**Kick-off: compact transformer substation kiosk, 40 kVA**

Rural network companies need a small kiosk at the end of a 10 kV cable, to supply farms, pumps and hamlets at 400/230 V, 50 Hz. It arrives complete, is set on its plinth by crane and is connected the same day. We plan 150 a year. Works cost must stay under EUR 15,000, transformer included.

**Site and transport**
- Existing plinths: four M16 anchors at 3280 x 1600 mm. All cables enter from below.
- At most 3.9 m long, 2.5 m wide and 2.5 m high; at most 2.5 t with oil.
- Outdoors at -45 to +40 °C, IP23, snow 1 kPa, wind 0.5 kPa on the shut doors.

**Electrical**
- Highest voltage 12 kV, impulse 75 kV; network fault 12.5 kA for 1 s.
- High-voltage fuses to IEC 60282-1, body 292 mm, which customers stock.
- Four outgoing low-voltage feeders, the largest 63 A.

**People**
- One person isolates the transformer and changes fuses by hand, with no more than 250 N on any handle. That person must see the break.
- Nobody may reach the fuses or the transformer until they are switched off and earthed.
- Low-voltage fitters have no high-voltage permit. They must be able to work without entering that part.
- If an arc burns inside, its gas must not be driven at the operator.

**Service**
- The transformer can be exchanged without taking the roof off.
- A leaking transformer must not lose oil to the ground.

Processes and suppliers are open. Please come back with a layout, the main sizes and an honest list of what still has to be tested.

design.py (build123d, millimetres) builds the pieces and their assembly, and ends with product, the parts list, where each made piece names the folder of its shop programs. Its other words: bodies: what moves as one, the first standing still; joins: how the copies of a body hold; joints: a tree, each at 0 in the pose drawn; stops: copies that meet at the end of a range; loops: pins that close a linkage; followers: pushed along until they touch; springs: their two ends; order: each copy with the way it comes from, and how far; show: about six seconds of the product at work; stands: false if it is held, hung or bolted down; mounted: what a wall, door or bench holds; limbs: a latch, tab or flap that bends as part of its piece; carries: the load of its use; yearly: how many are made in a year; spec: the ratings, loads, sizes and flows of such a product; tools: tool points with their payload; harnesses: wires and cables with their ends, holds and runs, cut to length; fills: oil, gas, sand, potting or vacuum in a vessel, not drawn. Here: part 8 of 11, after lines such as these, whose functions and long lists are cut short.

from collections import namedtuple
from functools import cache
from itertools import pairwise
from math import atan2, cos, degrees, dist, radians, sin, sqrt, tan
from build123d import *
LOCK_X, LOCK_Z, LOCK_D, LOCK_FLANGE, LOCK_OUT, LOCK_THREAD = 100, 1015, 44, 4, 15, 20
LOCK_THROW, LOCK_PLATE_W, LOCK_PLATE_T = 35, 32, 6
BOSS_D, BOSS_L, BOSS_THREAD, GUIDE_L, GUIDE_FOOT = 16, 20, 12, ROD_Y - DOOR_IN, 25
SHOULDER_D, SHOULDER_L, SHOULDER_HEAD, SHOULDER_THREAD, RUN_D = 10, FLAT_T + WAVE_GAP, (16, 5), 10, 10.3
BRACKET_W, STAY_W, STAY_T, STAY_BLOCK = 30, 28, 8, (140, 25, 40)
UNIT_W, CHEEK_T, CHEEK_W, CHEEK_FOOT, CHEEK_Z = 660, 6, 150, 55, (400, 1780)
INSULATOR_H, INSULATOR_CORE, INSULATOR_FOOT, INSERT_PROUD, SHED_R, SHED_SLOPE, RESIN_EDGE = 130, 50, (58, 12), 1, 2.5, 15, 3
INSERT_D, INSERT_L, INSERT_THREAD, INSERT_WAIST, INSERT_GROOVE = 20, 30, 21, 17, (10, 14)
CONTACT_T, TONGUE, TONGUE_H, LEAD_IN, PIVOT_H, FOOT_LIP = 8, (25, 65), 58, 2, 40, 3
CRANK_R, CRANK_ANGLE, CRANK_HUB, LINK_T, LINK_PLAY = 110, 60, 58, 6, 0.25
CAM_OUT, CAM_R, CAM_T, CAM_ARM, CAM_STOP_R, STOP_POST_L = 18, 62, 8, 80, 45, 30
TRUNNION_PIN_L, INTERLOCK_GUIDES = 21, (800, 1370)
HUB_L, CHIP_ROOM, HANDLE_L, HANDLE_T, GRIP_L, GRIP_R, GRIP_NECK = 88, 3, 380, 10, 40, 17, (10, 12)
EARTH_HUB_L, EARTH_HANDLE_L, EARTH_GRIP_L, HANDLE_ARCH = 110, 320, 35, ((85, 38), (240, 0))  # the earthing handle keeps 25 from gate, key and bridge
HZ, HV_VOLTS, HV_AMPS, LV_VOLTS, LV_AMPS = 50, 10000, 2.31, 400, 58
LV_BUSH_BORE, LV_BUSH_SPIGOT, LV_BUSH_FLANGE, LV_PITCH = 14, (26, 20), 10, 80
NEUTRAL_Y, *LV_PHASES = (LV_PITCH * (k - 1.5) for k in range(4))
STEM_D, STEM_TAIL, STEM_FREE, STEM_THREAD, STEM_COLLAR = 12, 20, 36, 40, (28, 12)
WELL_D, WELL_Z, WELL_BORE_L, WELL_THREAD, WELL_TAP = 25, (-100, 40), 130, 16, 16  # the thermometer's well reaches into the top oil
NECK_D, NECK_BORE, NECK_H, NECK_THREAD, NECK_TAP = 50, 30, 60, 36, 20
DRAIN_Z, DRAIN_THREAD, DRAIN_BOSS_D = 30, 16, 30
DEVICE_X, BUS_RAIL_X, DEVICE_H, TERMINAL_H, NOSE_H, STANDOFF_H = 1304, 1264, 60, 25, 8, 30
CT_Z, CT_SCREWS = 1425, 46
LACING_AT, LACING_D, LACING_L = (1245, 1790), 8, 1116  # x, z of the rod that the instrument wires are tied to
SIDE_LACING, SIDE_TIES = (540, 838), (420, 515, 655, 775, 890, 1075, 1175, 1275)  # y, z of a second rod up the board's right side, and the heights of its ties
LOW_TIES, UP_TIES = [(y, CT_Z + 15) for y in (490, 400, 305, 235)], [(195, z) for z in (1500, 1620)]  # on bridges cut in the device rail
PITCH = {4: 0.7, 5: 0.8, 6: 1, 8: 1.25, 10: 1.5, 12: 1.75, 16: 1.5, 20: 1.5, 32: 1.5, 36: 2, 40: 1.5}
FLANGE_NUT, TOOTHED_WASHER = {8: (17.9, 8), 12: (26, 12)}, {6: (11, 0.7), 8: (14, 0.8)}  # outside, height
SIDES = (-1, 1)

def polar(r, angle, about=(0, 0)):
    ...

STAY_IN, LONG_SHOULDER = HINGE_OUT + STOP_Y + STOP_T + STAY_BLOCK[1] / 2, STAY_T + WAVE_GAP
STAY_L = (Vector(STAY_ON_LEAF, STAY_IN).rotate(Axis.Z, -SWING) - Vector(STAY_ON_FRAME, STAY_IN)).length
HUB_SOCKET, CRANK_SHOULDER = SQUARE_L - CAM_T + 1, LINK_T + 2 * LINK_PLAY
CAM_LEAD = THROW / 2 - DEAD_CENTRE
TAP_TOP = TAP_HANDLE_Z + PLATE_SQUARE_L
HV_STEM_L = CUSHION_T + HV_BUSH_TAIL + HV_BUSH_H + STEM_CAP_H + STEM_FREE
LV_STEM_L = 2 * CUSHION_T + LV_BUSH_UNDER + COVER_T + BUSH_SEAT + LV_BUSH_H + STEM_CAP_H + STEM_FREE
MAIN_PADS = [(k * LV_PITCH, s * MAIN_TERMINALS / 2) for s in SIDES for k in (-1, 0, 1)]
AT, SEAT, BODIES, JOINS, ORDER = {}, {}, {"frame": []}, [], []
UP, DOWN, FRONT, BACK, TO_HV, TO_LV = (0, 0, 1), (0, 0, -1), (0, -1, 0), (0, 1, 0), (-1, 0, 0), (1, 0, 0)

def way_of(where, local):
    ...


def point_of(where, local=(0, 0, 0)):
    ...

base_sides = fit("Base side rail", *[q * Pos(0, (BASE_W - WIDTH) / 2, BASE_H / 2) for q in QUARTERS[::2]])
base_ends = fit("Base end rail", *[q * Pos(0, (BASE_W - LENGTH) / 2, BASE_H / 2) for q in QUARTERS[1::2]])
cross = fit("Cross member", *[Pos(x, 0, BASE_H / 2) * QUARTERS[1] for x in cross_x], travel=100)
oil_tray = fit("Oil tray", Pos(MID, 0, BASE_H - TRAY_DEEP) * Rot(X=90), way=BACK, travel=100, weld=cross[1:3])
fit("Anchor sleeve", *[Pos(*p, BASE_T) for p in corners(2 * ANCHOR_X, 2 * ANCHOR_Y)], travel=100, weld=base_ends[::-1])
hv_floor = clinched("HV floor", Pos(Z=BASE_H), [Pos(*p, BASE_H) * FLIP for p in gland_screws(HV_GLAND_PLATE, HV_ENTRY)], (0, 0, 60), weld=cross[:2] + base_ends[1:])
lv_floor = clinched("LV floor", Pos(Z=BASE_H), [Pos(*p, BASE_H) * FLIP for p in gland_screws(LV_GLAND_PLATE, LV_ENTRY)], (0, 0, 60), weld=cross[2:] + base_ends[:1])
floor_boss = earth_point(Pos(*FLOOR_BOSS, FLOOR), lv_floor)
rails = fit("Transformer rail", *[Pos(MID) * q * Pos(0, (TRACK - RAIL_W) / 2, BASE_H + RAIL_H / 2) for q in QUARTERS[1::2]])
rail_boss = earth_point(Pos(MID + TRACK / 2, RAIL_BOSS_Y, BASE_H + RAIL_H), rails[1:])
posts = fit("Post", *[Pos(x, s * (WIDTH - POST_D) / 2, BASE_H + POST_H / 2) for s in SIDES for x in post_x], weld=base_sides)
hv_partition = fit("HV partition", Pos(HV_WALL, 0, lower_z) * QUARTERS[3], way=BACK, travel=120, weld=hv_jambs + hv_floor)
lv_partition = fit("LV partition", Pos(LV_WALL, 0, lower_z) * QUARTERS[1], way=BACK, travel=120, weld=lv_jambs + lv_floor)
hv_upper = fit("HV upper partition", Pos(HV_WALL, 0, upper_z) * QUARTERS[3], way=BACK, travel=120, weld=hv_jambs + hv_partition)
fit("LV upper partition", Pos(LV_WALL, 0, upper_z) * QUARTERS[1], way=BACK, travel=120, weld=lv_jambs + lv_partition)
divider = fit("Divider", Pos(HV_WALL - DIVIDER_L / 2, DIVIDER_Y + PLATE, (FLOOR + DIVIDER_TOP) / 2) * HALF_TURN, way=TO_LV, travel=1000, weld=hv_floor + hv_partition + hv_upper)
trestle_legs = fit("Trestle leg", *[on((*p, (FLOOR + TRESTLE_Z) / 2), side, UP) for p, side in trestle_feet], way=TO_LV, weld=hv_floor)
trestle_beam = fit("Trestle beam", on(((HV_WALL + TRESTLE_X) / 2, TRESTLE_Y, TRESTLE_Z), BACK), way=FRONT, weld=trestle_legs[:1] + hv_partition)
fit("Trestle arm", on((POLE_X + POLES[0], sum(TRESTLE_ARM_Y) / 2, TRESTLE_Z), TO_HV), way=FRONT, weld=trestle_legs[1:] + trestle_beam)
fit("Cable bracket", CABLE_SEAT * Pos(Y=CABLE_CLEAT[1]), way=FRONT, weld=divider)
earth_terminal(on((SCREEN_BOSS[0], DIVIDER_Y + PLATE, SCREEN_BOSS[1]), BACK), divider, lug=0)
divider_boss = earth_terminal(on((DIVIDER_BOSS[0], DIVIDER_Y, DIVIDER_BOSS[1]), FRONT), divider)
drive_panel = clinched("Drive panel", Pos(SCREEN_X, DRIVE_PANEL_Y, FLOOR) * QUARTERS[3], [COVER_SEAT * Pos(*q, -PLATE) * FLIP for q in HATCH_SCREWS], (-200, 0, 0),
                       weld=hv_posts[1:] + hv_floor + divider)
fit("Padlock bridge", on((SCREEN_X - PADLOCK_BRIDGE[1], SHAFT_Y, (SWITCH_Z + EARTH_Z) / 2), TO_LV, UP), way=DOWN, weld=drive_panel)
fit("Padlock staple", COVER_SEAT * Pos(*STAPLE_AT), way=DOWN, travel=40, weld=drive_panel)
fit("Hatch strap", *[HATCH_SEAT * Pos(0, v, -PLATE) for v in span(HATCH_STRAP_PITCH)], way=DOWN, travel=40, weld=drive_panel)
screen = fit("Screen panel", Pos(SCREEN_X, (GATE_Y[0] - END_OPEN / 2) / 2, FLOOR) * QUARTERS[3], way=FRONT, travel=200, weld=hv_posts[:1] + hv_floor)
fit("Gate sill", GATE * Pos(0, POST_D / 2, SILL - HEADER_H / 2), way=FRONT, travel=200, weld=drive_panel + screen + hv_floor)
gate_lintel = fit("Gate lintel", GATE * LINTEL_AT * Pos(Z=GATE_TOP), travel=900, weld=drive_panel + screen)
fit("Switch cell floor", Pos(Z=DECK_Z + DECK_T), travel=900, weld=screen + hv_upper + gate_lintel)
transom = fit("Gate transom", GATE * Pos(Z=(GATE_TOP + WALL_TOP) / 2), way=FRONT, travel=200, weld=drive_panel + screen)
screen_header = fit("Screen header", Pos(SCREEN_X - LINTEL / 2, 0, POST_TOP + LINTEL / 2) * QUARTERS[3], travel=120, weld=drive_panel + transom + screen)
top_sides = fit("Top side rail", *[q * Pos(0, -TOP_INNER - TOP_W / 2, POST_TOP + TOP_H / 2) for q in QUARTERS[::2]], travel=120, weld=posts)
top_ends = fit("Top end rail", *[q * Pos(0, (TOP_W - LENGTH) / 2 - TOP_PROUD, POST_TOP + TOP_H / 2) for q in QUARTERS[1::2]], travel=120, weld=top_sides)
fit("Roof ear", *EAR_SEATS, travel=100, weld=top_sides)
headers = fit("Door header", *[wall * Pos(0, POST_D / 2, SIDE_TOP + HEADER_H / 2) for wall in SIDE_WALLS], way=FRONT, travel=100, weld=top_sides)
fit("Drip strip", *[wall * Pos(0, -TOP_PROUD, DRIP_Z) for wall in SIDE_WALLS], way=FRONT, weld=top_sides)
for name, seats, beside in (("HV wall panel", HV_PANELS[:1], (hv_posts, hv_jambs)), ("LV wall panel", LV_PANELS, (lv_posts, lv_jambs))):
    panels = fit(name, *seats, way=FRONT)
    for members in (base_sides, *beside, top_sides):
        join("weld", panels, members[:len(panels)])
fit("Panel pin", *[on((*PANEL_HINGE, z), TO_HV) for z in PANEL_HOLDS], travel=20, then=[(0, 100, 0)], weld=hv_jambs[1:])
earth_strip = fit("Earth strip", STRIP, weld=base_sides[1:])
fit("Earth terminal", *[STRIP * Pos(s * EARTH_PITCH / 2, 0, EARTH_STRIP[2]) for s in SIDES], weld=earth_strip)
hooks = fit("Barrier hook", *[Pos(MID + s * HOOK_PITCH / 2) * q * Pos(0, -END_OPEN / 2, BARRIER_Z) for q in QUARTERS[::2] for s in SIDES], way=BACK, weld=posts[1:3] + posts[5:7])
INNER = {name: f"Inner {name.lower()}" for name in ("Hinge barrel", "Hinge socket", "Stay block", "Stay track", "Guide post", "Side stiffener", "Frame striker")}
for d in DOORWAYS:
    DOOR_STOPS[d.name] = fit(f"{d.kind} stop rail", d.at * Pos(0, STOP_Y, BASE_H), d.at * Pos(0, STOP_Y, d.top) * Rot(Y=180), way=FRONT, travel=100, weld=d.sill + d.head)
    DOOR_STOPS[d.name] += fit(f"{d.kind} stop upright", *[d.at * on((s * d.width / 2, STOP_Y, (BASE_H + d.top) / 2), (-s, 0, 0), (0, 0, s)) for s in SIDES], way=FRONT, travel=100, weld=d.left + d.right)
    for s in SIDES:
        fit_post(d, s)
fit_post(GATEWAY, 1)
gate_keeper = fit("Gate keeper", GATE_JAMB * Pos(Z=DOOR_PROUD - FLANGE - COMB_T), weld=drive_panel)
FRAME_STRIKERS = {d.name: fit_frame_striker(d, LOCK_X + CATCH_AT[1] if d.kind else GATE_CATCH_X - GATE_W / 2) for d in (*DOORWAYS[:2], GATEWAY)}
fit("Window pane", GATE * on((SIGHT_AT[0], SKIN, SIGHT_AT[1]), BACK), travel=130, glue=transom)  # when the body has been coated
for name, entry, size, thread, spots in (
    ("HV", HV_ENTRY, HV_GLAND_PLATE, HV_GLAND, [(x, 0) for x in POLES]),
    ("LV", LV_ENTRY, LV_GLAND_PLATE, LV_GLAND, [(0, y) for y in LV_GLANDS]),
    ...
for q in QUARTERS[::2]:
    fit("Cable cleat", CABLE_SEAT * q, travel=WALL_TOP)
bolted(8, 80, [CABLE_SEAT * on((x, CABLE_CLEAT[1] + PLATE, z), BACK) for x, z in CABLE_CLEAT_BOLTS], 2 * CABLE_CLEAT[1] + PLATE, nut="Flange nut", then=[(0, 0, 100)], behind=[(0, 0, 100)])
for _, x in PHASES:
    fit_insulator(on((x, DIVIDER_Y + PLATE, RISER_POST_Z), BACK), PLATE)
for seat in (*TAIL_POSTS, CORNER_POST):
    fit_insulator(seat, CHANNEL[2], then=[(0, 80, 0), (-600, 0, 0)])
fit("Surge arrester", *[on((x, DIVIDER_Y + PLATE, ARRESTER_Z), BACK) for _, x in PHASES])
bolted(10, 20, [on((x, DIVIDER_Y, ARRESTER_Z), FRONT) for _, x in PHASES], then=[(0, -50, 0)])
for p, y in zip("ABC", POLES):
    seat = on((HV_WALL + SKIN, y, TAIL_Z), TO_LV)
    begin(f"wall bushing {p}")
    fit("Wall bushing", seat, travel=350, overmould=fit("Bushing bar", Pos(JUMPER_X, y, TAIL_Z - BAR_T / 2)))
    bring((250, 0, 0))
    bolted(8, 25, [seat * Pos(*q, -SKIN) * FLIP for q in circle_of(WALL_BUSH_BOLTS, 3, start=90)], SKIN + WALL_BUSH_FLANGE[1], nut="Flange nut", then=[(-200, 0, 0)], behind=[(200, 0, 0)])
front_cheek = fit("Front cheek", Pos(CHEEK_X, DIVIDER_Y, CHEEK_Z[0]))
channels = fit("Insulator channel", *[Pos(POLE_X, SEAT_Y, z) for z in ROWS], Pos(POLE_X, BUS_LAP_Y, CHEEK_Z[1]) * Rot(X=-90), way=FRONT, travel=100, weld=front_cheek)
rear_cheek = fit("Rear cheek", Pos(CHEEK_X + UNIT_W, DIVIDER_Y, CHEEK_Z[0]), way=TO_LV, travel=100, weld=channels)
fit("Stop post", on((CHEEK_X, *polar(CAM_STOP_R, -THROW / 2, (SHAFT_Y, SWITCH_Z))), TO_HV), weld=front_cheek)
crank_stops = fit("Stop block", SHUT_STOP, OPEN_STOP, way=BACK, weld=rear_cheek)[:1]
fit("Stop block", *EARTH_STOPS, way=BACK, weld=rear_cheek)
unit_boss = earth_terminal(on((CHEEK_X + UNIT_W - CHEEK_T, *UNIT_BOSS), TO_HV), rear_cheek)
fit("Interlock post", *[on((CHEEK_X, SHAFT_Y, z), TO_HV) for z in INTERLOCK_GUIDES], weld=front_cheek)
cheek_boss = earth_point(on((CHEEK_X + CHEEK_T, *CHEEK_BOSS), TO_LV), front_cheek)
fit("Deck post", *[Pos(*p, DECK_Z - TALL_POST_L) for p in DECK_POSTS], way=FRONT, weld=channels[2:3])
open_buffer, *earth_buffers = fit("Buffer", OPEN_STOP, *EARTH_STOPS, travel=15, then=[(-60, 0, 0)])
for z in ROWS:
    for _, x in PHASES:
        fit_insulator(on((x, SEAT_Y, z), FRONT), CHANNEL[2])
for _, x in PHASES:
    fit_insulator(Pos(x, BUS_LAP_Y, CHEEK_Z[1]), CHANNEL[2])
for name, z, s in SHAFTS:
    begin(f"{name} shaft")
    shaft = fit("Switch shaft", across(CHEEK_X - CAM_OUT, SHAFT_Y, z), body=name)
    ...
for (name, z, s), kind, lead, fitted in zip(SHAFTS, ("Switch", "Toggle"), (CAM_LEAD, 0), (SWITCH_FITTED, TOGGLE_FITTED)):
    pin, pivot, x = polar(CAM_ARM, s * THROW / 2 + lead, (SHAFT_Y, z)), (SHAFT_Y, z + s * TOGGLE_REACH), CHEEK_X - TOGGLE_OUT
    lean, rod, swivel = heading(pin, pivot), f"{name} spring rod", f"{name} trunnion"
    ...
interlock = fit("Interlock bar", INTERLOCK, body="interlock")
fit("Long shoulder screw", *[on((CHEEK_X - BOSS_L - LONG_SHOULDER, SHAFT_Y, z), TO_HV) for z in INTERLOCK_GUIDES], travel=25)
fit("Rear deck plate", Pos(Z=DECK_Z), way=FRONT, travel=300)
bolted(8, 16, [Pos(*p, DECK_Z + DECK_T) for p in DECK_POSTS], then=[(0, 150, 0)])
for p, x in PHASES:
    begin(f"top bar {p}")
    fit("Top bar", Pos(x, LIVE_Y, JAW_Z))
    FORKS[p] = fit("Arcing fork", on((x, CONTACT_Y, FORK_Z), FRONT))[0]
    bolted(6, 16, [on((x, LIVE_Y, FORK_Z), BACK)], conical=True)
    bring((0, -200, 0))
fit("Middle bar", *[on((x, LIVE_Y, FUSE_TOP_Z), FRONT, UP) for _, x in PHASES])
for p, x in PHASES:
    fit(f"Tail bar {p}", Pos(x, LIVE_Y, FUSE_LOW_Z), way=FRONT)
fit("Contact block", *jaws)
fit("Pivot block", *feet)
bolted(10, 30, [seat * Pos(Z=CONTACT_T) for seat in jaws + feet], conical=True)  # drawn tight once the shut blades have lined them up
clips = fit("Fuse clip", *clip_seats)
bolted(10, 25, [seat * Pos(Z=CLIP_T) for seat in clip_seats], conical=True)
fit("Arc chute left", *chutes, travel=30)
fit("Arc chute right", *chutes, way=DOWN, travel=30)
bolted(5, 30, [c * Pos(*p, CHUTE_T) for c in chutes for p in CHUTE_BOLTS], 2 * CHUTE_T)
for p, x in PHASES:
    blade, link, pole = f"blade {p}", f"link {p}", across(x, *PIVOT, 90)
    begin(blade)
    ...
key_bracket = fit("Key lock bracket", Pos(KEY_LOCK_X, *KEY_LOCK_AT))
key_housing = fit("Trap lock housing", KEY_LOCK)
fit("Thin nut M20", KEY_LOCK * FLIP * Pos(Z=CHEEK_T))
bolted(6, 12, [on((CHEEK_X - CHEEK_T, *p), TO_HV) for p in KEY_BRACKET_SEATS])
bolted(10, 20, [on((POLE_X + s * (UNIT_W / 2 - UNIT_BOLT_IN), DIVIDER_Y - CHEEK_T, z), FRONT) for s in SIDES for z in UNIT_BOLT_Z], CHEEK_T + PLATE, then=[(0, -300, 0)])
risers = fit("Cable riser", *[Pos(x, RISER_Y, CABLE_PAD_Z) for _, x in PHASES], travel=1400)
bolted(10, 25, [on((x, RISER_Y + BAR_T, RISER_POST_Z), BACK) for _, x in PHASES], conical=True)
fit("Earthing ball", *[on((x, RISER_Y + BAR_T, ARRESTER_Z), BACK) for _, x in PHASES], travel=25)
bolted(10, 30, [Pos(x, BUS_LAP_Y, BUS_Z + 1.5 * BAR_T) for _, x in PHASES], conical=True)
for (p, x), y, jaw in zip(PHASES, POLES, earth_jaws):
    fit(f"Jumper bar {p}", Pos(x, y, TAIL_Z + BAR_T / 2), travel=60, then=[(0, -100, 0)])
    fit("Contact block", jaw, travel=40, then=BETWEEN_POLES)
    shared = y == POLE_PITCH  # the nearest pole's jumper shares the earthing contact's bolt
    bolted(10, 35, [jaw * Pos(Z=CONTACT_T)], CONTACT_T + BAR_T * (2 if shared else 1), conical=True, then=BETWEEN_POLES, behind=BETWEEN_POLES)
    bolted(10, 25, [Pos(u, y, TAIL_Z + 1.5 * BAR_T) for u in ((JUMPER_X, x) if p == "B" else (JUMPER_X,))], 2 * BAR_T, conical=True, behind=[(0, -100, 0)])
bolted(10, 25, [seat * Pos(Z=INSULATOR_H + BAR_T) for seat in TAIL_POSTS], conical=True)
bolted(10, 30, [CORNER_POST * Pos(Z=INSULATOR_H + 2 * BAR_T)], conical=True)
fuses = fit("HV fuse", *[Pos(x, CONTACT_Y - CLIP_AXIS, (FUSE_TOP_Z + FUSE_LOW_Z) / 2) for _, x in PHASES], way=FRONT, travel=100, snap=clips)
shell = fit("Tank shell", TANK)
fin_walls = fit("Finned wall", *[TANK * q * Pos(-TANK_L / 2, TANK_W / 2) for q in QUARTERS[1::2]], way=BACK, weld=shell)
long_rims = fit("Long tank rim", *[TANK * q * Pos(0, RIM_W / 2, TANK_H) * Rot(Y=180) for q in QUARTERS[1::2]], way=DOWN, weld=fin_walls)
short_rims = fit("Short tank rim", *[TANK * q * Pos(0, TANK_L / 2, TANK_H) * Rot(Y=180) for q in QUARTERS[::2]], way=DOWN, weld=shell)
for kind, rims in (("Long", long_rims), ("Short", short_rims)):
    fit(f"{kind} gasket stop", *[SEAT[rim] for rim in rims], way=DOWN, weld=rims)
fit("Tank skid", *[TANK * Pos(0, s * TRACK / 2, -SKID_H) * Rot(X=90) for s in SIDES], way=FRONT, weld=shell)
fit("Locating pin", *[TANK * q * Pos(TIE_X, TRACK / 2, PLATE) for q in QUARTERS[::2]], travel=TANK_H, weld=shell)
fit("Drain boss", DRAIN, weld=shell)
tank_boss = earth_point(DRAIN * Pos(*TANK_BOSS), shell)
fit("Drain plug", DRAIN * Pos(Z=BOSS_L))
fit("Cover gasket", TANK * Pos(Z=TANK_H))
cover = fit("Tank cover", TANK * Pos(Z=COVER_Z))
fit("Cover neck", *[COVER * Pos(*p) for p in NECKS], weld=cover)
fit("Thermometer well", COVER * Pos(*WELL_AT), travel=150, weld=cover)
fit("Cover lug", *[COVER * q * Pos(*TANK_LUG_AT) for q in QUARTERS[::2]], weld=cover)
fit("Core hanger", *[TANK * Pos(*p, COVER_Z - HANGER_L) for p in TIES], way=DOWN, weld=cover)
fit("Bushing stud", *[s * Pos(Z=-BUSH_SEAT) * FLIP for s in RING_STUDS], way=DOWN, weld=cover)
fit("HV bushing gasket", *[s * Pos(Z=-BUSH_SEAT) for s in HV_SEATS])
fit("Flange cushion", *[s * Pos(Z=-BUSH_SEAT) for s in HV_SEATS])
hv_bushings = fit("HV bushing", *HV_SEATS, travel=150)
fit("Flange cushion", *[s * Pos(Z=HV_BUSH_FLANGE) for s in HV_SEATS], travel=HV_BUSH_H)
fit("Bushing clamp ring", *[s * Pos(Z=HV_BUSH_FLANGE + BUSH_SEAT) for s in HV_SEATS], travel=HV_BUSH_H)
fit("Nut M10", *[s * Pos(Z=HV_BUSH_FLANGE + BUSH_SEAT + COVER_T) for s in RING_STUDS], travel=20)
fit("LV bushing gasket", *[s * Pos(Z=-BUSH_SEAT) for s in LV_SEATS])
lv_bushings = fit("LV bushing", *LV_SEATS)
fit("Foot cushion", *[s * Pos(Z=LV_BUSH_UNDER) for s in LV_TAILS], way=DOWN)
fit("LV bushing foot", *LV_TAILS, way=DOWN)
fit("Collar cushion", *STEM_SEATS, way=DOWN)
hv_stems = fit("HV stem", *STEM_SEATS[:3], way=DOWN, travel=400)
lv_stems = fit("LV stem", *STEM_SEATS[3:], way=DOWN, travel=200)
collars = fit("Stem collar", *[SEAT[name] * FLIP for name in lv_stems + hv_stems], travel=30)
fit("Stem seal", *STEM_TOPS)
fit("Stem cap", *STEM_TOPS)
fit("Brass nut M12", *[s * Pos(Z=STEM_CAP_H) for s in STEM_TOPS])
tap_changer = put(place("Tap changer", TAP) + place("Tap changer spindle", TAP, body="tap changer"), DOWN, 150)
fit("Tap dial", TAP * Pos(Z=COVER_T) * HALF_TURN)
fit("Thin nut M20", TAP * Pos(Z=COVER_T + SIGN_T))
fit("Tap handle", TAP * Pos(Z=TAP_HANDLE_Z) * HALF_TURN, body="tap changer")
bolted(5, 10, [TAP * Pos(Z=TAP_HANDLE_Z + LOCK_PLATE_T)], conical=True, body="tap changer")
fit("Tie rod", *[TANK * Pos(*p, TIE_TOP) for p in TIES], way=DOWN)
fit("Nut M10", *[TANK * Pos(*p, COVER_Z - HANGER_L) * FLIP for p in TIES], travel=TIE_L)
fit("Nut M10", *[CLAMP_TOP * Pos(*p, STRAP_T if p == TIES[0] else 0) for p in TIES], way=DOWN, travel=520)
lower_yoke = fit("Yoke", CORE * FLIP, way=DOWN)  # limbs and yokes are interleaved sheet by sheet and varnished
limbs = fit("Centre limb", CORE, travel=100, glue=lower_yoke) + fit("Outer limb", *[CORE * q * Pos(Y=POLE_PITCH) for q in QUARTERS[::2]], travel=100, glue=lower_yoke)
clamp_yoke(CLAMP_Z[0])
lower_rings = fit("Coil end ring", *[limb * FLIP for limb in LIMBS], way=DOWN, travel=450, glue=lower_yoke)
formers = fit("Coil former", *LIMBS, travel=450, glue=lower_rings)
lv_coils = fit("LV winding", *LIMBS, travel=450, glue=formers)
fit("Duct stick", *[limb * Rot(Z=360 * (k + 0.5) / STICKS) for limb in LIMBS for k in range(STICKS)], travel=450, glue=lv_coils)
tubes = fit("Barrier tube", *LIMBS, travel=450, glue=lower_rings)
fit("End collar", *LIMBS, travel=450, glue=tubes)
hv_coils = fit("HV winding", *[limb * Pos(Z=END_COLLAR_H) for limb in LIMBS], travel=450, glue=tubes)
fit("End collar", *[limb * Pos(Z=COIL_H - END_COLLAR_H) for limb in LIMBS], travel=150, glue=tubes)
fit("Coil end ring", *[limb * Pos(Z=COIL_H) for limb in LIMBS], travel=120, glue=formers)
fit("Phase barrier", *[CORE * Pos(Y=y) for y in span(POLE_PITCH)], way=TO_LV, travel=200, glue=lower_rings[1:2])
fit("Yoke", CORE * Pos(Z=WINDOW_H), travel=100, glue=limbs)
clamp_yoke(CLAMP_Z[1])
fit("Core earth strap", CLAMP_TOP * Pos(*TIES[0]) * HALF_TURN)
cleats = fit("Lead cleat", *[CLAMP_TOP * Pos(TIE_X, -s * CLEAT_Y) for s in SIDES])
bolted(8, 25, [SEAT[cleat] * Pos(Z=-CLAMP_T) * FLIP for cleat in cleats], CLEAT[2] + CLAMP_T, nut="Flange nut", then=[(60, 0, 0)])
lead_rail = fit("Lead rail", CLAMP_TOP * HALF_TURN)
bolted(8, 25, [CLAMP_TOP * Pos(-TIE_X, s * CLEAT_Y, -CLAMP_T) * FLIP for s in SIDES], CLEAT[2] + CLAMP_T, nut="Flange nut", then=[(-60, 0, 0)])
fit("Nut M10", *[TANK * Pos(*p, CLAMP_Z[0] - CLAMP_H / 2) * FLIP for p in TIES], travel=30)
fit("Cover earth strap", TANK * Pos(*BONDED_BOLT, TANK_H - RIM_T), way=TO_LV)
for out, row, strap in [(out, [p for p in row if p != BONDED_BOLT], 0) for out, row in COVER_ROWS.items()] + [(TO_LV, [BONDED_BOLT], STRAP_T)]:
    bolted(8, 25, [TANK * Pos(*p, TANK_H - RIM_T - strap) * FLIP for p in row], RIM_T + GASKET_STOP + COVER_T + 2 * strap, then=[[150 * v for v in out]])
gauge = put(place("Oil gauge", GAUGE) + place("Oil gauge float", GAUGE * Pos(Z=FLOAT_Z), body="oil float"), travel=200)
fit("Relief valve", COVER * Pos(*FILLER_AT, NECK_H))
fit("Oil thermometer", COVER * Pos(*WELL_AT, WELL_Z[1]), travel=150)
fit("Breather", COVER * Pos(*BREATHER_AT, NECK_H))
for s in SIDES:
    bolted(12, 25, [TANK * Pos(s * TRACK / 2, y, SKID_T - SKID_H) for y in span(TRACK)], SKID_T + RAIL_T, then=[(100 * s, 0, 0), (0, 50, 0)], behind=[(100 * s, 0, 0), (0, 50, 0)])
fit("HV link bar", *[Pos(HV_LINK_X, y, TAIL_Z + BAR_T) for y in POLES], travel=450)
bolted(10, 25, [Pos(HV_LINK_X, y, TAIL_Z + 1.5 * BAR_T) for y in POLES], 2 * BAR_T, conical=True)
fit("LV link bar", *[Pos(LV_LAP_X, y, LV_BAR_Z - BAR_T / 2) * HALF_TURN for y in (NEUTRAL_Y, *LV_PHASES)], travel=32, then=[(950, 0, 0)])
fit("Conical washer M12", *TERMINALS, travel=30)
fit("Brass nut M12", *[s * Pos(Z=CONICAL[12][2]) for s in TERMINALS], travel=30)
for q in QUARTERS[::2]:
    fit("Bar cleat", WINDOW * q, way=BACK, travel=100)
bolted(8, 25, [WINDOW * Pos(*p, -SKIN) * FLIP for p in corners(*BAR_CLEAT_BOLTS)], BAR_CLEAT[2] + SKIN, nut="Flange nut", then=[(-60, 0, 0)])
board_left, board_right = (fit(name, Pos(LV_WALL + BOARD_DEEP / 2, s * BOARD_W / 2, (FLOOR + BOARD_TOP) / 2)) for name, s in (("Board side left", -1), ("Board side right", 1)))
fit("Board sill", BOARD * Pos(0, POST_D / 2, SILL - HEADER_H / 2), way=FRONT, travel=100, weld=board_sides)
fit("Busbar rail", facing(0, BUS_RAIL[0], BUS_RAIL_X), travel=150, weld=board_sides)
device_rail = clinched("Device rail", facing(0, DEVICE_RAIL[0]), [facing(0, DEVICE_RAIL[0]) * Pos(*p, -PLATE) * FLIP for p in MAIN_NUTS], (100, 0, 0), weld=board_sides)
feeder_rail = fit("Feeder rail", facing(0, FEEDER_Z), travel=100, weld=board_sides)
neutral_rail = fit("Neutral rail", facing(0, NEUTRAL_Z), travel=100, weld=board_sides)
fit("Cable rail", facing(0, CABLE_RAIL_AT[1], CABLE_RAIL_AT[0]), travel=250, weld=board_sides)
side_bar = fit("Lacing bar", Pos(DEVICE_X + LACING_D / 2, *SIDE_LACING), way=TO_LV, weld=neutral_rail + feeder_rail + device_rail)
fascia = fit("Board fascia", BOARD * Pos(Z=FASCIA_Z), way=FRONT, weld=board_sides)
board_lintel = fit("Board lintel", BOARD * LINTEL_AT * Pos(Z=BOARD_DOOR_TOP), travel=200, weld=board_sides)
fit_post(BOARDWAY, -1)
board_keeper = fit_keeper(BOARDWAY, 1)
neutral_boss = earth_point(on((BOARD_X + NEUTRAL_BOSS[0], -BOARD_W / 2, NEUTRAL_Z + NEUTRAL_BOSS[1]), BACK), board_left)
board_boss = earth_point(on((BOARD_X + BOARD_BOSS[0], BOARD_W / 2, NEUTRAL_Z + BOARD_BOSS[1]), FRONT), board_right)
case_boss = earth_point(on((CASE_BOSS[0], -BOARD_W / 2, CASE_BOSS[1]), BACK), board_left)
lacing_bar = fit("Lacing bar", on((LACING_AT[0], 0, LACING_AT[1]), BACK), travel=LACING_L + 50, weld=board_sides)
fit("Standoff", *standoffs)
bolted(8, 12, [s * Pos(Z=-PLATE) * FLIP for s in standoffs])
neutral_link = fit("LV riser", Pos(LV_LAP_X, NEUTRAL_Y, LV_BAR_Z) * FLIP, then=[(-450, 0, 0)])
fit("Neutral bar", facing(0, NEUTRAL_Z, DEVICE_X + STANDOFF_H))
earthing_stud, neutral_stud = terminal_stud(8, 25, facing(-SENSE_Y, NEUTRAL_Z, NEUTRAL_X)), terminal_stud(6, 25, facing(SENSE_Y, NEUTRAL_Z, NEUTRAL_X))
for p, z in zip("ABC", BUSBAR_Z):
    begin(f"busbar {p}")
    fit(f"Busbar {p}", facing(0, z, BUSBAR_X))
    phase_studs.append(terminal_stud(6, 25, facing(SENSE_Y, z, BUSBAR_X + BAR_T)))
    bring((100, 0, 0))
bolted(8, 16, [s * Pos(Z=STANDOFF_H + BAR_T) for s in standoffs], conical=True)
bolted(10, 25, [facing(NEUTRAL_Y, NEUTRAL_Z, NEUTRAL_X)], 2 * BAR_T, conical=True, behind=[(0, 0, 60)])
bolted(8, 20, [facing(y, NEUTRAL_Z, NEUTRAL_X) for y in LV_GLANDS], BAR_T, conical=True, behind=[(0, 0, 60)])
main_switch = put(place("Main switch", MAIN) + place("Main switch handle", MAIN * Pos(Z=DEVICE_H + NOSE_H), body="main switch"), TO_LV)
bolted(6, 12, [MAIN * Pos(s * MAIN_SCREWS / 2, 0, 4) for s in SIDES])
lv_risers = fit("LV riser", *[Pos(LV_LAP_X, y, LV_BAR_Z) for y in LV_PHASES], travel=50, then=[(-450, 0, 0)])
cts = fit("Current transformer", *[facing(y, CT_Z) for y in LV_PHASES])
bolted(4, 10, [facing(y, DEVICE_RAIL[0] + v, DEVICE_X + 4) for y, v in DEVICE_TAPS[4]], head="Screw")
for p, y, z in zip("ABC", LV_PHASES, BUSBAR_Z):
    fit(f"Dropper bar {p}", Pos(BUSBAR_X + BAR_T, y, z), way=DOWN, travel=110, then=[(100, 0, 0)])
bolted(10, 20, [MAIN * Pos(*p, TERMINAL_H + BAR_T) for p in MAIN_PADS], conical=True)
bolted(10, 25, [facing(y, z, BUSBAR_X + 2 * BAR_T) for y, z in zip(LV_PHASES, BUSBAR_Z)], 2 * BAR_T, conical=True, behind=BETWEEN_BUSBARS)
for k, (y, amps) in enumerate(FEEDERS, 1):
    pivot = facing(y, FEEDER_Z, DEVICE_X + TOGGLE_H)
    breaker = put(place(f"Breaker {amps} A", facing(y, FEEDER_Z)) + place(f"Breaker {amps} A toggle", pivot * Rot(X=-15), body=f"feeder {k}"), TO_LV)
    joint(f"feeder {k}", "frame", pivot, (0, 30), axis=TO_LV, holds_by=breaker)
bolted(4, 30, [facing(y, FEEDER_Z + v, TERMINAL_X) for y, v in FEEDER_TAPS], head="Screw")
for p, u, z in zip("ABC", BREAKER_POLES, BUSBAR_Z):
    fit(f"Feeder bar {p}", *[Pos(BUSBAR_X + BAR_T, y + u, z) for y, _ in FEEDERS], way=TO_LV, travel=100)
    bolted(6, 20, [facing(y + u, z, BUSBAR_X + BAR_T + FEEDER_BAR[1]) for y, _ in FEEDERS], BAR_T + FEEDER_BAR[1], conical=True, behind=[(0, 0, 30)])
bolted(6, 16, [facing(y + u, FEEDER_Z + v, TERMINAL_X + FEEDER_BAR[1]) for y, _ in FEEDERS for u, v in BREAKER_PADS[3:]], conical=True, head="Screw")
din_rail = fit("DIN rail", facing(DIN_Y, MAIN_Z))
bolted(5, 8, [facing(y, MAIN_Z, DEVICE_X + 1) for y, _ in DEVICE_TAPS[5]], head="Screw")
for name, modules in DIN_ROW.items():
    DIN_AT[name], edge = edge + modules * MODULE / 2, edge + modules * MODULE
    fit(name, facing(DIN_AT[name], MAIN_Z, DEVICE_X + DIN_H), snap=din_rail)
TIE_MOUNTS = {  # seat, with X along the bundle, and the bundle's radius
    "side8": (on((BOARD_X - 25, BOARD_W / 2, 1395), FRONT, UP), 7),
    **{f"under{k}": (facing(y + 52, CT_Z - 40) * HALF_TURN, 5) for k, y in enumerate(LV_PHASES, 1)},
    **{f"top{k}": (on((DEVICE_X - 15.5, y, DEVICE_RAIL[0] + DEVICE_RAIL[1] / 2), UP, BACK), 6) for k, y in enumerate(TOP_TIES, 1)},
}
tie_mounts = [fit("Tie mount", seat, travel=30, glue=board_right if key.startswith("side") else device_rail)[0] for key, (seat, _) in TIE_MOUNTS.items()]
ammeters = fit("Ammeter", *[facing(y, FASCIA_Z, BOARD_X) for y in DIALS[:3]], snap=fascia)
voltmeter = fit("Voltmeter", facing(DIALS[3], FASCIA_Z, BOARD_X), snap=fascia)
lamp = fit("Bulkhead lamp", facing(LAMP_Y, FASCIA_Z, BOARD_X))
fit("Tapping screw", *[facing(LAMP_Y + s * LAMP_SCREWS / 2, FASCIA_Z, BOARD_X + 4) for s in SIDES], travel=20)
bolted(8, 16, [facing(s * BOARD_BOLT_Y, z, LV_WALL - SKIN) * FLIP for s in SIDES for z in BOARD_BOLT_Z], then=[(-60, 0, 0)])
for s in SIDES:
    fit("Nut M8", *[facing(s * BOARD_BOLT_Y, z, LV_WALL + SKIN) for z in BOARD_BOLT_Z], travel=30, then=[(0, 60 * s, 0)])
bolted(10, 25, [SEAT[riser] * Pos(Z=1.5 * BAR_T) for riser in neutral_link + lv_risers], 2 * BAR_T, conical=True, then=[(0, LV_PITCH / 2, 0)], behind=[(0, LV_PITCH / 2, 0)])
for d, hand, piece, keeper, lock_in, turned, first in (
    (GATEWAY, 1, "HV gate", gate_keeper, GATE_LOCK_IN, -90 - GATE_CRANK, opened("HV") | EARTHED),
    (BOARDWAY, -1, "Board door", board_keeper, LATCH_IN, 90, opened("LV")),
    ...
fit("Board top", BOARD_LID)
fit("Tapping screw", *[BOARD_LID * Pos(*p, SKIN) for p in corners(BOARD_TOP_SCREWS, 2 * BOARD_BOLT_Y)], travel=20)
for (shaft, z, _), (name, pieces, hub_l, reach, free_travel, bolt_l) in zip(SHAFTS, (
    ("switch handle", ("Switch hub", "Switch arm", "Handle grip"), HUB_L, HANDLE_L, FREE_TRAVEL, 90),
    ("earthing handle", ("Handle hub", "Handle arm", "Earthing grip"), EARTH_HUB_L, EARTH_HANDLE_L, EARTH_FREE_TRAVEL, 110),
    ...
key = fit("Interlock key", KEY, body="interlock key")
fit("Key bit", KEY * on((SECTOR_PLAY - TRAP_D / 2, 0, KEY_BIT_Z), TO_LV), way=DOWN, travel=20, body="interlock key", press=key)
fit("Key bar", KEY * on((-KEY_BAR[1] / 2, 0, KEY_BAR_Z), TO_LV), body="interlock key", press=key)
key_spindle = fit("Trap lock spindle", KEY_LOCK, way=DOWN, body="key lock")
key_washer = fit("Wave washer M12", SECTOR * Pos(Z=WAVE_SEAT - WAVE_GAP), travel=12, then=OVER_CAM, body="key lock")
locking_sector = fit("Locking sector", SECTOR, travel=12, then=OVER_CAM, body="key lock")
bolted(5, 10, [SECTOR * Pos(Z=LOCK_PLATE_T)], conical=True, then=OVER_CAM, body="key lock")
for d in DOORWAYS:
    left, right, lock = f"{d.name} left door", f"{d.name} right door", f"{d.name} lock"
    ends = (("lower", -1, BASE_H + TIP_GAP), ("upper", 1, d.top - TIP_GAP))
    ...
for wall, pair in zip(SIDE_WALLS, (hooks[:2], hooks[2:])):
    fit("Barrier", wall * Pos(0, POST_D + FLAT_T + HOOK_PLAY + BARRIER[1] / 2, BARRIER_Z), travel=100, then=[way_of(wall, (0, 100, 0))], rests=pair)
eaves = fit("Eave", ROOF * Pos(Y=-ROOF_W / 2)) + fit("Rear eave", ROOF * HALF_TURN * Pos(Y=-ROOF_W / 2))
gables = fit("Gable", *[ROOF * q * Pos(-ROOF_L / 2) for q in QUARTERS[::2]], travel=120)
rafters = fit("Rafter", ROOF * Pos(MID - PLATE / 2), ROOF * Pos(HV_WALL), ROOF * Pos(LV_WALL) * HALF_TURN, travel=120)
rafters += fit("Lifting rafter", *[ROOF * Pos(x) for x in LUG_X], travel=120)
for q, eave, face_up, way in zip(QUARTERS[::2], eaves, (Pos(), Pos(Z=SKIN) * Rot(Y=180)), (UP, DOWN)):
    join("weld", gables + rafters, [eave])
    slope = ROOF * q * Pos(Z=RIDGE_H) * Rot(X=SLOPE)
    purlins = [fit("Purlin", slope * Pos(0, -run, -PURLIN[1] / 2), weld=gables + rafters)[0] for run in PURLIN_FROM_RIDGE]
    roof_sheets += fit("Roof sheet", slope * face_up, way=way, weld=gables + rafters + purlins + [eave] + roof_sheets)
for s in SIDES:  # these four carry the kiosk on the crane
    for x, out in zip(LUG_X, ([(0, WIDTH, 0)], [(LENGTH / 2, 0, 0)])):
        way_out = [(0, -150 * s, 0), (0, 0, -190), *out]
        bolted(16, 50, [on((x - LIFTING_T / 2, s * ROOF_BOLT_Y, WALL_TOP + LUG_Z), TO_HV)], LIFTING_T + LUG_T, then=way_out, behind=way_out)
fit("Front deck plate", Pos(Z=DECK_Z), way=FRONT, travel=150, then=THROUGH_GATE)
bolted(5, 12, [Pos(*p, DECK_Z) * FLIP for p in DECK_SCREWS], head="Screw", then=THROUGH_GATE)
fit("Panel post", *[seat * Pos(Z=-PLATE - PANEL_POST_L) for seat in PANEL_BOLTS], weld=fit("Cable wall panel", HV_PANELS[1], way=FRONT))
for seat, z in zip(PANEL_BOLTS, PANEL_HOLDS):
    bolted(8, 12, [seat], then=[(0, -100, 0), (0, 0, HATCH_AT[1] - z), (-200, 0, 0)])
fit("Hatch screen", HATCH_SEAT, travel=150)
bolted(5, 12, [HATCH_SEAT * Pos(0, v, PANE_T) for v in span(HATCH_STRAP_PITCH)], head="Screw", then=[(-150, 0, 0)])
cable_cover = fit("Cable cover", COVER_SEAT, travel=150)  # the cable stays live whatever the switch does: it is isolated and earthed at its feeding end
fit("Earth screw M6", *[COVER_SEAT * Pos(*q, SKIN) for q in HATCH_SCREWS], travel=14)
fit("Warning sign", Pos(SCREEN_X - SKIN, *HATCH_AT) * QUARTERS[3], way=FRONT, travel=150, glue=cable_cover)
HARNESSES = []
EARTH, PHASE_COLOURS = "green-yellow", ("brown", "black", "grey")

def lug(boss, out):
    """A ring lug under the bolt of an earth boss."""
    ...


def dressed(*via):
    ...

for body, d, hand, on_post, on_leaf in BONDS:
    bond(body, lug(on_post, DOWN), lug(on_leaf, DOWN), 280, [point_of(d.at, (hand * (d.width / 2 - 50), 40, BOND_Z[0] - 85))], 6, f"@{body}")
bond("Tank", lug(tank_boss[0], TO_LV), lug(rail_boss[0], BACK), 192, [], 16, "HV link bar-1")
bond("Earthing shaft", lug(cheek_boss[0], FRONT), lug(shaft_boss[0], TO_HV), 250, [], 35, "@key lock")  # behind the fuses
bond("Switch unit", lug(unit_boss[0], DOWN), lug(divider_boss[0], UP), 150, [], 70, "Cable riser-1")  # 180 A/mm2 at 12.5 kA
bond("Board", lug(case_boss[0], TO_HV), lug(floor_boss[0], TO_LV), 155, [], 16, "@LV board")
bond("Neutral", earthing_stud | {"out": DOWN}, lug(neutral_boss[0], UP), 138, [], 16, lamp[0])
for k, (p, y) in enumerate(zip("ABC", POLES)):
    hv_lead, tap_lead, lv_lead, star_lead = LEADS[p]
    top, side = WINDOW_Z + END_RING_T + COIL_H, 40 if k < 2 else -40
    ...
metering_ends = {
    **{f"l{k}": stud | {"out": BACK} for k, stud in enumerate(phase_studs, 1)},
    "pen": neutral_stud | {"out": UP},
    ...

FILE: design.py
metering_wires = [
    ["L3", "l3.1", "light_in.1", "2.5 mm2 grey", 10],
    ["N", "pen.1", "kwh_in.4", "2.5 mm2 blue", 0.1],
    ["N", "pen.1", "socket_in.1", "2.5 mm2 blue", 10],
    ["PE", "pe.1", "socket_in.2", f"2.5 mm2 {EARTH}"],
    ["light", "light_out.1", "socket_out.1", "2.5 mm2 brown", 10],
    ["light", "light_out.1", "lamp.1", "2.5 mm2 brown", 0.1],
    ["N", "kwh_out.7", "lamp.2", "2.5 mm2 blue", 0.1],
    ["U1", "mcb_out.1", "dial4.1", "1.5 mm2 brown", 0.01],
    ["U2", "mcb_out.2", "dial4.2", "1.5 mm2 black", 0.01],
    *[["PE", a, b, "2.5 mm2 white", 0.5] for a, b in pairwise(("pe.1", "ct1.2", "ct2.2", "ct3.2", "dial3.2", "dial2.2", "dial1.2"))],  # the earthed return of the current circuits
]
for k, colour in enumerate(PHASE_COLOURS, 1):
    metering_wires += [
        [f"L{k}", f"l{k}.1", f"mcb_in.{k}", f"2.5 mm2 {colour}", 0.1],
        [f"U{k}", f"mcb_out.{k}", f"kwh_out.{k}", f"1.5 mm2 {colour}", 0.1],
        [f"I{k}", f"ct{k}.1", f"kwh_in.{k}", f"2.5 mm2 {colour}", 3.9],
        [f"A{k}", f"kwh_out.{k + 3}", f"dial{k}.1", f"2.5 mm2 {colour}", 3.9],
    ]

HARNESSES.append({
    "name": "Metering and lighting", "after": lamp[0],
    "ends": metering_ends | {"pe": lug(board_boss[0], UP)},
    "holds": {
        **{key: {"tie": mount, "at": point_of(SEAT[mount], (0, 0, 5 + TIE_MOUNTS[key][1])), "along": way_of(SEAT[mount], TO_LV)} for key, mount in zip(TIE_MOUNTS, tie_mounts)},
        **{f"side{k}": {"tie": side_bar[0], "at": [DEVICE_X + LACING_D + 5, SIDE_LACING[0], z], "along": UP} for k, z in enumerate(SIDE_TIES)},
        **{f"low{k}": {"tie": device_rail[0], "at": [DEVICE_X + r, *p], "along": FRONT} for k, (p, r) in enumerate(zip(LOW_TIES, (8, 8, 8, 6)), 1)},
        **{f"up{k}": {"tie": device_rail[0], "at": [DEVICE_X + 6, *p], "along": UP} for k, p in enumerate(UP_TIES, 1)},
        **{f"bar{k}": {"tie": lacing_bar[0], "at": [LACING_AT[0], y, LACING_AT[1] + LACING_D / 2 + r], "along": FRONT} for k, (y, r) in enumerate(((190, 7), (100, 7), (0, 6), (-100, 5), (-215, 4), (-330, 4)))},
    },
    "runs": [
        {"via": [*[step for k, (a, b) in enumerate(pairwise(SIDE_TIES[1:]), 1) for step in (f"side{k}", b - a + 1)], "side7", 125, "side8", 80, "low1", 95, "low2", 100, "low3", 71, "low4"], "cover": "sleeve"},
        {"via": ["low4", 96, "under3", LV_PITCH + 1, "under2", LV_PITCH + 1, "under1"], "cover": "sleeve"},
        {"via": ["up2", 235, [LACING_AT[0] + 20, 228, LACING_AT[1]], "bar0", 95, "bar1", 105, "bar2", 105, "bar3", 118, "bar4", 118, "bar5"], "cover": "sleeve"},
        {"via": ["under3", 135, "up1", 125, "up2", 130, "top1"], "cover": "sleeve"},
        ["bar5", 145, "lamp"],
        ["pen", 140, "side0", 96, "side1"], ["pe", 146, "side1"], ["l1", 110, "side8"], ["l2", 165, "side8"], ["l3", 110, "side7"],
        ["low1", 95, "socket_in"], ["low1", 110, "light_in"], ["low2", 110, "kwh_in"], ["low3", 100, "mcb_in"],
        *[dressed(f"under{k}", 99, [DEVICE_X + 22, y + 30, CT_Z - 48], [DEVICE_X + 46, y + 22, CT_Z - 62], f"ct{k}") for k, y in enumerate(LV_PHASES, 1)],
        ["up2", 90, "mcb_out"], ["top1", 101, "top2"], ["top1", 105, "kwh_out"], ["top2", 85, "light_out"], ["top2", 140, "socket_out"],
        *[[f"bar{4 - k}", 95, f"dial{k}"] for k in (1, 2, 3, 4)],
    ],
    "wires": metering_wires,
})

# ================================================================ Pieces
BLACK, GREEN, GREY, TANK_GREY, RED, ZINC, TIN = "#26262a paint", "#1f7d72 paint", "light grey paint", "#7d868c paint", "#c0281e paint", "zinc steel", "aluminium"
STEEL, SHEET, TURNED = "mild steel S235", "steel DC01", "free-cutting steel 11SMnPb30"
SAME_AS = {"Interlock post": "earth_boss", "Deck post": "earth_post", "Catch post": "earth_post"}
SAME_AS |= {inner: SAME_AS.get(name, name.lower().replace(" ", "_")) for name, inner in INNER.items()}
MADE = [
    (STEEL, BLACK, ["Base side rail", "Base end rail", "Cross member", "HV floor", "LV floor", "Transformer rail", "Post", "Top side rail", "Top end rail", "Door header",
                    "Earth strip", "Barrier hook", "Side stop rail", "End stop rail", "Side stop upright", "End stop upright", "Hinge barrel", "Stay block"]),
    (SHEET, BLACK, ["Oil tray", "HV wall panel", "LV wall panel", "Drip strip"]),
    (SHEET, GREEN, ["Roof sheet", "Side leaf left", "Side leaf right", "End leaf left", "End leaf right", "Vent mesh"]),
    (STEEL, GREEN, ["Eave", "Gable", "Rafter", "Purlin", "Lifting rafter", "Leaf stile", "Side stiffener", "End stiffener", "Side overlap strip", "End overlap strip", "Hinge socket",
                    "Stay track", "Guide post"]),
    (SHEET, GREY, ["HV partition", "LV partition", "HV upper partition", "LV upper partition", "Gate transom", "HV gate", "Cable cover", "Board side left", "Board side right",
                   "Board top", "Board fascia", "Board door"]),
    (STEEL, GREY, ["Divider", "Drive panel", "Screen panel", "Gate sill", "Board sill", "Latch keeper", "Device rail", "Busbar rail", "Feeder rail", "Neutral rail", "Lacing bar",
                   "Cable rail", "Cable bracket", "Padlock bridge", *INNER.values()]),
    (STEEL, ZINC, ["Door stay", "Lock plate", "Lower lock rod", "Side lock rod", "End lock rod", "Slide bolt", "Front cheek", "Rear cheek",
                   "Insulator channel", "Stop post", "Switch shaft", "Switch driver", "Crank tube", "Notched disc", "Switch crank", "Knife lug", "Toggle cam",
                   "Interlock bar", "Spring trunnion", "Bushing clamp ring"]),
    ("bolt steel 23MnB4", ZINC, ["Shoulder screw"]),
    (TURNED, ZINC, ["Crank screw", "Blade pin", "Lock housing", "Spring rod"]),
    (TURNED, BLACK, ["Handle grip"]),
    (STEEL, RED, ["Handle hub", "Handle arm", "Tap handle"]),
    (STEEL, TANK_GREY, ["Tank shell", "Long tank rim", "Short tank rim", "Long gasket stop", "Short gasket stop", "Tank skid", "Drain boss",
                        "Tank cover", "Cover neck", "Cover lug", "Core hanger", "Yoke clamp"]),
    (SHEET, TANK_GREY, ["Finned wall"]),
    ("stainless steel 304", "stainless steel", ["Hinge pin", "Lock spindle", "Earth terminal", "Earth boss", "Earth post", "Interlock post"]),
    ("brass C360", "brass", ["Hinge washer", "Insulator insert", "Insulator electrode", "HV stem", "LV stem", "Stem collar", "Stem cap"]),
    ("bronze CuSn12", "bronze", ["Shaft bearing", "Tube bush"]),
    ("phosphor bronze", "silver", ["Fuse clip"]),
    ("spring steel", "blackened steel", ["Contact spring", "Toggle spring"]),
    ("aluminium 5052-H32", "aluminium", ["HV gland plate", "LV gland plate", "Tap dial"]),
    ("aluminium 5052-H32", "#d9c62b paint", ["Warning sign"]),
    ("aluminium 6101-T6", TIN, ["Cable riser", "Top bar", "Bushing bar", *[f"{kind} {p}" for kind in ("Tail bar", "Jumper bar") for p in "ABC"]]),
    ("aluminium 1350", TIN, ["Middle bar", "HV link bar", "LV link bar", "LV riser", "Neutral bar", *[f"{kind} {p}" for kind in ("Dropper bar", "Busbar") for p in "ABC"]]),
    ("copper ETP", "silver", ["Contact block", "Pivot block", "Switch blade", "Earthing blade"]),
    ("copper ETP", TIN, ["Feeder bar A", "Feeder bar B", "Feeder bar C", "Core earth strap"]),
    ("copper CuCr1Zr", "copper", ["Arcing tip"]),
    ("phosphor bronze", "bronze", ["Arcing fork"]),
    ("copper winding", "copper", ["LV winding", "HV winding"]),
    ("grain-oriented electrical steel", "steel", ["Yoke", "Centre limb", "Outer limb"]),
    ("cast epoxy", "#8a3324 plastic", ["Post insulator", "Wall bushing"]),
    ("porcelain", "#5a2a1a plastic", ["HV bushing", "LV bushing", "LV bushing foot"]),
    ("acrylic", "#e8e0c8 plastic", ["Arc chute left", "Arc chute right"]),
    ("G10 laminate", "#b9b36a plastic", ["Insulating link"]),
    ("GPO-3 laminate", "#a5302a plastic", ["Bar cleat", "Cable cleat"]),
    ("insulation winding", "#b98d55 plastic", ["Coil former", "Barrier tube"]),
    ("laminated pressboard", "#b98d55 plastic", ["Coil end ring", "Duct stick", "Lead cleat"]),
    ("pressboard", "#b98d55 plastic", ["Clamp liner"]),
    ("rubber NBR", "black rubber", ["Cover gasket", "HV bushing gasket", "LV bushing gasket", "Stem seal"]),
    ("pine", RED, ["Barrier"]),
    (STEEL, TANK_GREY, ["Thermometer well"]),
    (STEEL, ZINC, ["Key lock bracket", "Locking sector"]),
    (TURNED, ZINC, ["Trap lock housing", "Interlock key"]),
    ("stainless steel 304", "stainless steel", ["Trap lock spindle"]),
    ("bolt steel 23MnB4", ZINC, ["Long shoulder screw"]),
    (STEEL, GREY, ["Gate lintel", "Board lintel"]),
    (STEEL, BLACK, ["Anchor sleeve"]),
    (STEEL, ZINC, ["Stop block", "Stop lever"]),
    (STEEL, TANK_GREY, ["Locating pin"]),
    ("brass C360", "brass", ["Blade spacer"]),
    (STEEL, GREEN, ["Rear eave", "Catch striker"]),
    (STEEL, BLACK, ["Roof ear", "Panel pin"]),
    (SHEET, BLACK, ["Cable wall panel"]),
    (STEEL, GREY, ["Switch cell floor"]),
    (STEEL, RED, ["Switch hub", "Switch arm"]),
    (STEEL, ZINC, ["Switch cam", "Handle washer"]),
    ("stainless steel 304", "stainless steel", ["Panel post", "Deck post", "Catch post"]),
    ("brass C360", "brass", ["Door catch"]),
    ("spring steel", "blackened steel", ["Switch spring", "Catch spring"]),
    ("copper ETP", TIN, ["Cover earth strap"]),
    ("GPO-3 laminate", "#a5302a plastic", ["Front deck plate", "Rear deck plate"]),
    ("PC", "clear", ["Window pane"]),
    ("insulation winding", "#b98d55 plastic", ["End collar"]),
    ("laminated pressboard", "#b98d55 plastic", ["Lead rail"]),
    ("pressboard", "#b98d55 plastic", ["Phase barrier", "Flange cushion", "Foot cushion", "Collar cushion"]),
    (STEEL, ZINC, ["Lower side lock rod", "Gate locking bar", "Earthing stop lever"]),
    (STEEL, GREEN, ["Rod guide", "Slide guide"]),
    (STEEL, BLACK, ["Frame striker"]),
    (STEEL, GREY, ["Screen header", "Gate keeper", "Gate block", "Padlock staple", "Hatch strap", "Trestle beam", "Trestle arm", "Trestle leg"]),
    (TURNED, BLACK, ["Earthing grip"]),
    ("PC", "clear", ["Hatch screen"]),
]


def threads(d, z0, z1, spots=((0, 0),), male=False):
    return [{"male": male, "d": d, "pitch": PITCH[d], "from": [*p, z0], "to": [*p, z1]} for p in spots]


def unit(name, material, finish, grams, tapped=None):
    return {"bought": name, "material": material, "finish": finish, "grams": grams, **({"threads": tapped} if tapped else {})}

THREADS = {
    "Guide post": threads(8, GUIDE_L, GUIDE_L - BOSS_THREAD),
    "Interlock post": threads(8, BOSS_L, BOSS_L - BOSS_THREAD),
    "Stay block": threads(8, 0, BOSS_THREAD),
    "Door stay": threads(8, 0, STAY_T, [(STAY_L, 0)]),
    "Lock plate": threads(8, LOCK_PLATE_T, 0, [(s * LOCK_THROW, 0) for s in SIDES]),
    "Toggle cam": threads(8, 0, CAM_T, [(CAM_ARM, 0)]),
    "Switch cam": threads(8, 0, CAM_T, [polar(CAM_ARM, CAM_LEAD)]),
    "Spring trunnion": threads(12, CHEEK_T + LINK_PLAY, TRUNNION_PIN_L, male=True),
    "Switch crank": threads(8, 0, CONTACT_T, [(CRANK_R, 0)]),
    **{name: threads(10, HANDLE_T, 0, [(reach, 0)]) for name, reach in (("Handle arm", EARTH_HANDLE_L), ("Switch arm", HANDLE_L))},
    **{name: threads(10, 0, -HANDLE_T, male=True) for name in ("Handle grip", "Earthing grip")},
    "Gate block": threads(8, GUIDE_L, GUIDE_L - BOSS_THREAD),
    **{name: threads(STEM_D, top - STEM_THREAD, top, male=True) + threads(STEM_D, STEM_THREAD - STEM_TAIL, -STEM_TAIL, male=True)
       for name, top in (("HV stem", HV_STEM_L), ("LV stem", LV_STEM_L))},
    "Stem collar": threads(STEM_D, 0, STEM_COLLAR[1]),
    "Shoulder screw": threads(8, -SHOULDER_L, -SHOULDER_L - SHOULDER_THREAD, male=True),
    "Long shoulder screw": threads(8, -LONG_SHOULDER, -LONG_SHOULDER - SHOULDER_THREAD, male=True),
    "Crank screw": threads(8, -CRANK_SHOULDER, -CRANK_SHOULDER - CONTACT_T, male=True),
}
THREADS |= {inner: THREADS[name] for name, inner in INNER.items() if name in THREADS}
TAP_UNIT = "off-circuit tap changer 12 kV 30 A, 5 positions with detent"
GAUGE_UNIT = "float oil level indicator M36 x 2, stem 180, stroke 80"
MAIN_UNIT = f"moulded-case circuit breaker 3-pole 400 V 63 A, thermal release set to {LV_AMPS} A, with spreaders and rotary handle"
BOUGHT = {
    "Side door seal": unit("self-adhesive EPDM foam strip 20 x 10, 7.1 m", "foam", "black rubber", 200),
    "End door seal": unit("self-adhesive EPDM foam strip 20 x 10, 7.6 m", "foam", "black rubber", 215),
    "HV fuse": unit("HV fuse link 12 kV 8 A, 292, IEC 60282-1", "porcelain", "#6b3420 plastic", 1600),
    "Surge arrester": unit("metal-oxide surge arrester 12 kV 10 kA", "silicone", "#8b8f94 plastic", 1200, threads(10, 0, INSERT_THREAD) + threads(10, INSULATOR_H, INSULATOR_H - INSERT_THREAD)),
    "Drain plug": unit("sealing plug DIN 910 M16 x 1.5 with bonded NBR seal", "brass", "brass", 45, threads(DRAIN_THREAD, 0, -14, male=True)),
    "Relief valve": unit("filler cap with relief valve 0.3 bar, M36 x 2", "brass", "brass", 350, threads(NECK_THREAD, 0, -16, male=True)),
    "Oil gauge": unit(GAUGE_UNIT, "PC", "clear", 200, threads(NECK_THREAD, 0, -16, male=True)),
    "Oil gauge float": unit(GAUGE_UNIT, "PA6", "black plastic", 10),
    "Breather": unit("silica gel breather M36 x 2", "PC", "#d98a2b plastic", 400, threads(NECK_THREAD, 0, -16, male=True)),
    "Buffer": unit("polyurethane rubber buffer 40 x 25, 80 Shore A, with steel face and stud M8 x 10", "rubber", "black rubber", 80, threads(8, 0, -10, male=True)),
    "Oil thermometer": unit("bimetal dial thermometer 63, 0 to 120 C, M16 x 1.5", "stainless steel 304", "stainless steel", 130, threads(WELL_THREAD, 0, -12, male=True)),
    "Tap changer": unit(TAP_UNIT, "phenolic laminate", "#6e4a2a plastic", 1100, threads(LOCK_THREAD, 0, 20, male=True)),
    "Tap changer spindle": unit(TAP_UNIT, "brass", "brass", 60, threads(5, TAP_TOP, TAP_TOP - BOSS_THREAD)),
    "DIN rail": unit("slotted DIN rail 35 x 7.5, 300 long", "galvanised steel DX51D", ZINC, 95),
    "Tie mount": unit("self-adhesive cable tie mount 19 x 19", "PA6", "white plastic", 1),
    "Standoff": unit("busbar standoff insulator 1 kV, 30 high, M8", "BMC", "#b3261e plastic", 45, threads(8, 0, 12) + threads(8, STANDOFF_H, STANDOFF_H - 12)),
    "Main switch": unit(MAIN_UNIT, "BMC", "#d5d5d0 plastic", 2100, threads(10, TERMINAL_H, TERMINAL_H - 18, MAIN_PADS)),
    "Main switch handle": unit(MAIN_UNIT, "PA6", "#c0281e plastic", 80),
    "Current transformer": unit("window current transformer 75/5 A, class 0.5", "PC", "black plastic", 350),
    "Meter breaker": unit("miniature circuit breaker 3-pole 400 V B6", "PA6", "white plastic", 330),
    "Lighting breaker": unit("miniature circuit breaker 1-pole 230 V C16", "PA6", "white plastic", 110),
    "Energy meter": unit("three-phase kWh meter 3 x 230/400 V 5 A for DIN rail", "PC", "#d5d5d0 plastic", 450),
    "Service socket": unit("earthed socket 230 V 16 A for DIN rail", "PC", "white plastic", 100),
    "Ammeter": unit("moving-iron panel ammeter 72, 75/5 A", "PC", "white plastic", 200),
    "Voltmeter": unit("moving-iron panel voltmeter 72, 500 V", "PC", "white plastic", 200),
    "Bulkhead lamp": unit("LED bulkhead lamp 230 V 8 W, class II", "PC", "white plastic", 300),
    "Earth screw": unit("hexagon screw M8 x 10 with captive toothed lock washer", "stainless steel 304", "stainless steel", 10, threads(8, 0, TOOTHED_WASHER[8][1] - 10, male=True)),
    "Earth screw M6": unit("hexagon screw M6 x 12 with captive toothed lock washer", "stainless steel 304", "stainless steel", 5, threads(6, 0, TOOTHED_WASHER[6][1] - 12, male=True)),
    "Earthing ball": unit("fixed ball point 20, DIN 48088-1, with stud M10 and conical washer", "copper ETP", TIN, 90, threads(10, 0, -22, male=True)),
    "Clinch nut M6": {"bought": "CLINCH M6"},
    "Thin nut M8": {"bought": "ISO4035 M8"},
    "Thin nut M20": {"bought": "ISO4035 M20x1.5"},
    "Circlip": unit("external circlip DIN 471 10 x 1", "spring steel", "blackened steel", 0.3) | {"flexible": True},
    **{f"Brass nut M{d}": {"bought": f"ISO4032 M{d}", "material": "brass", "finish": "brass"} for d in (6, 8, 12)},
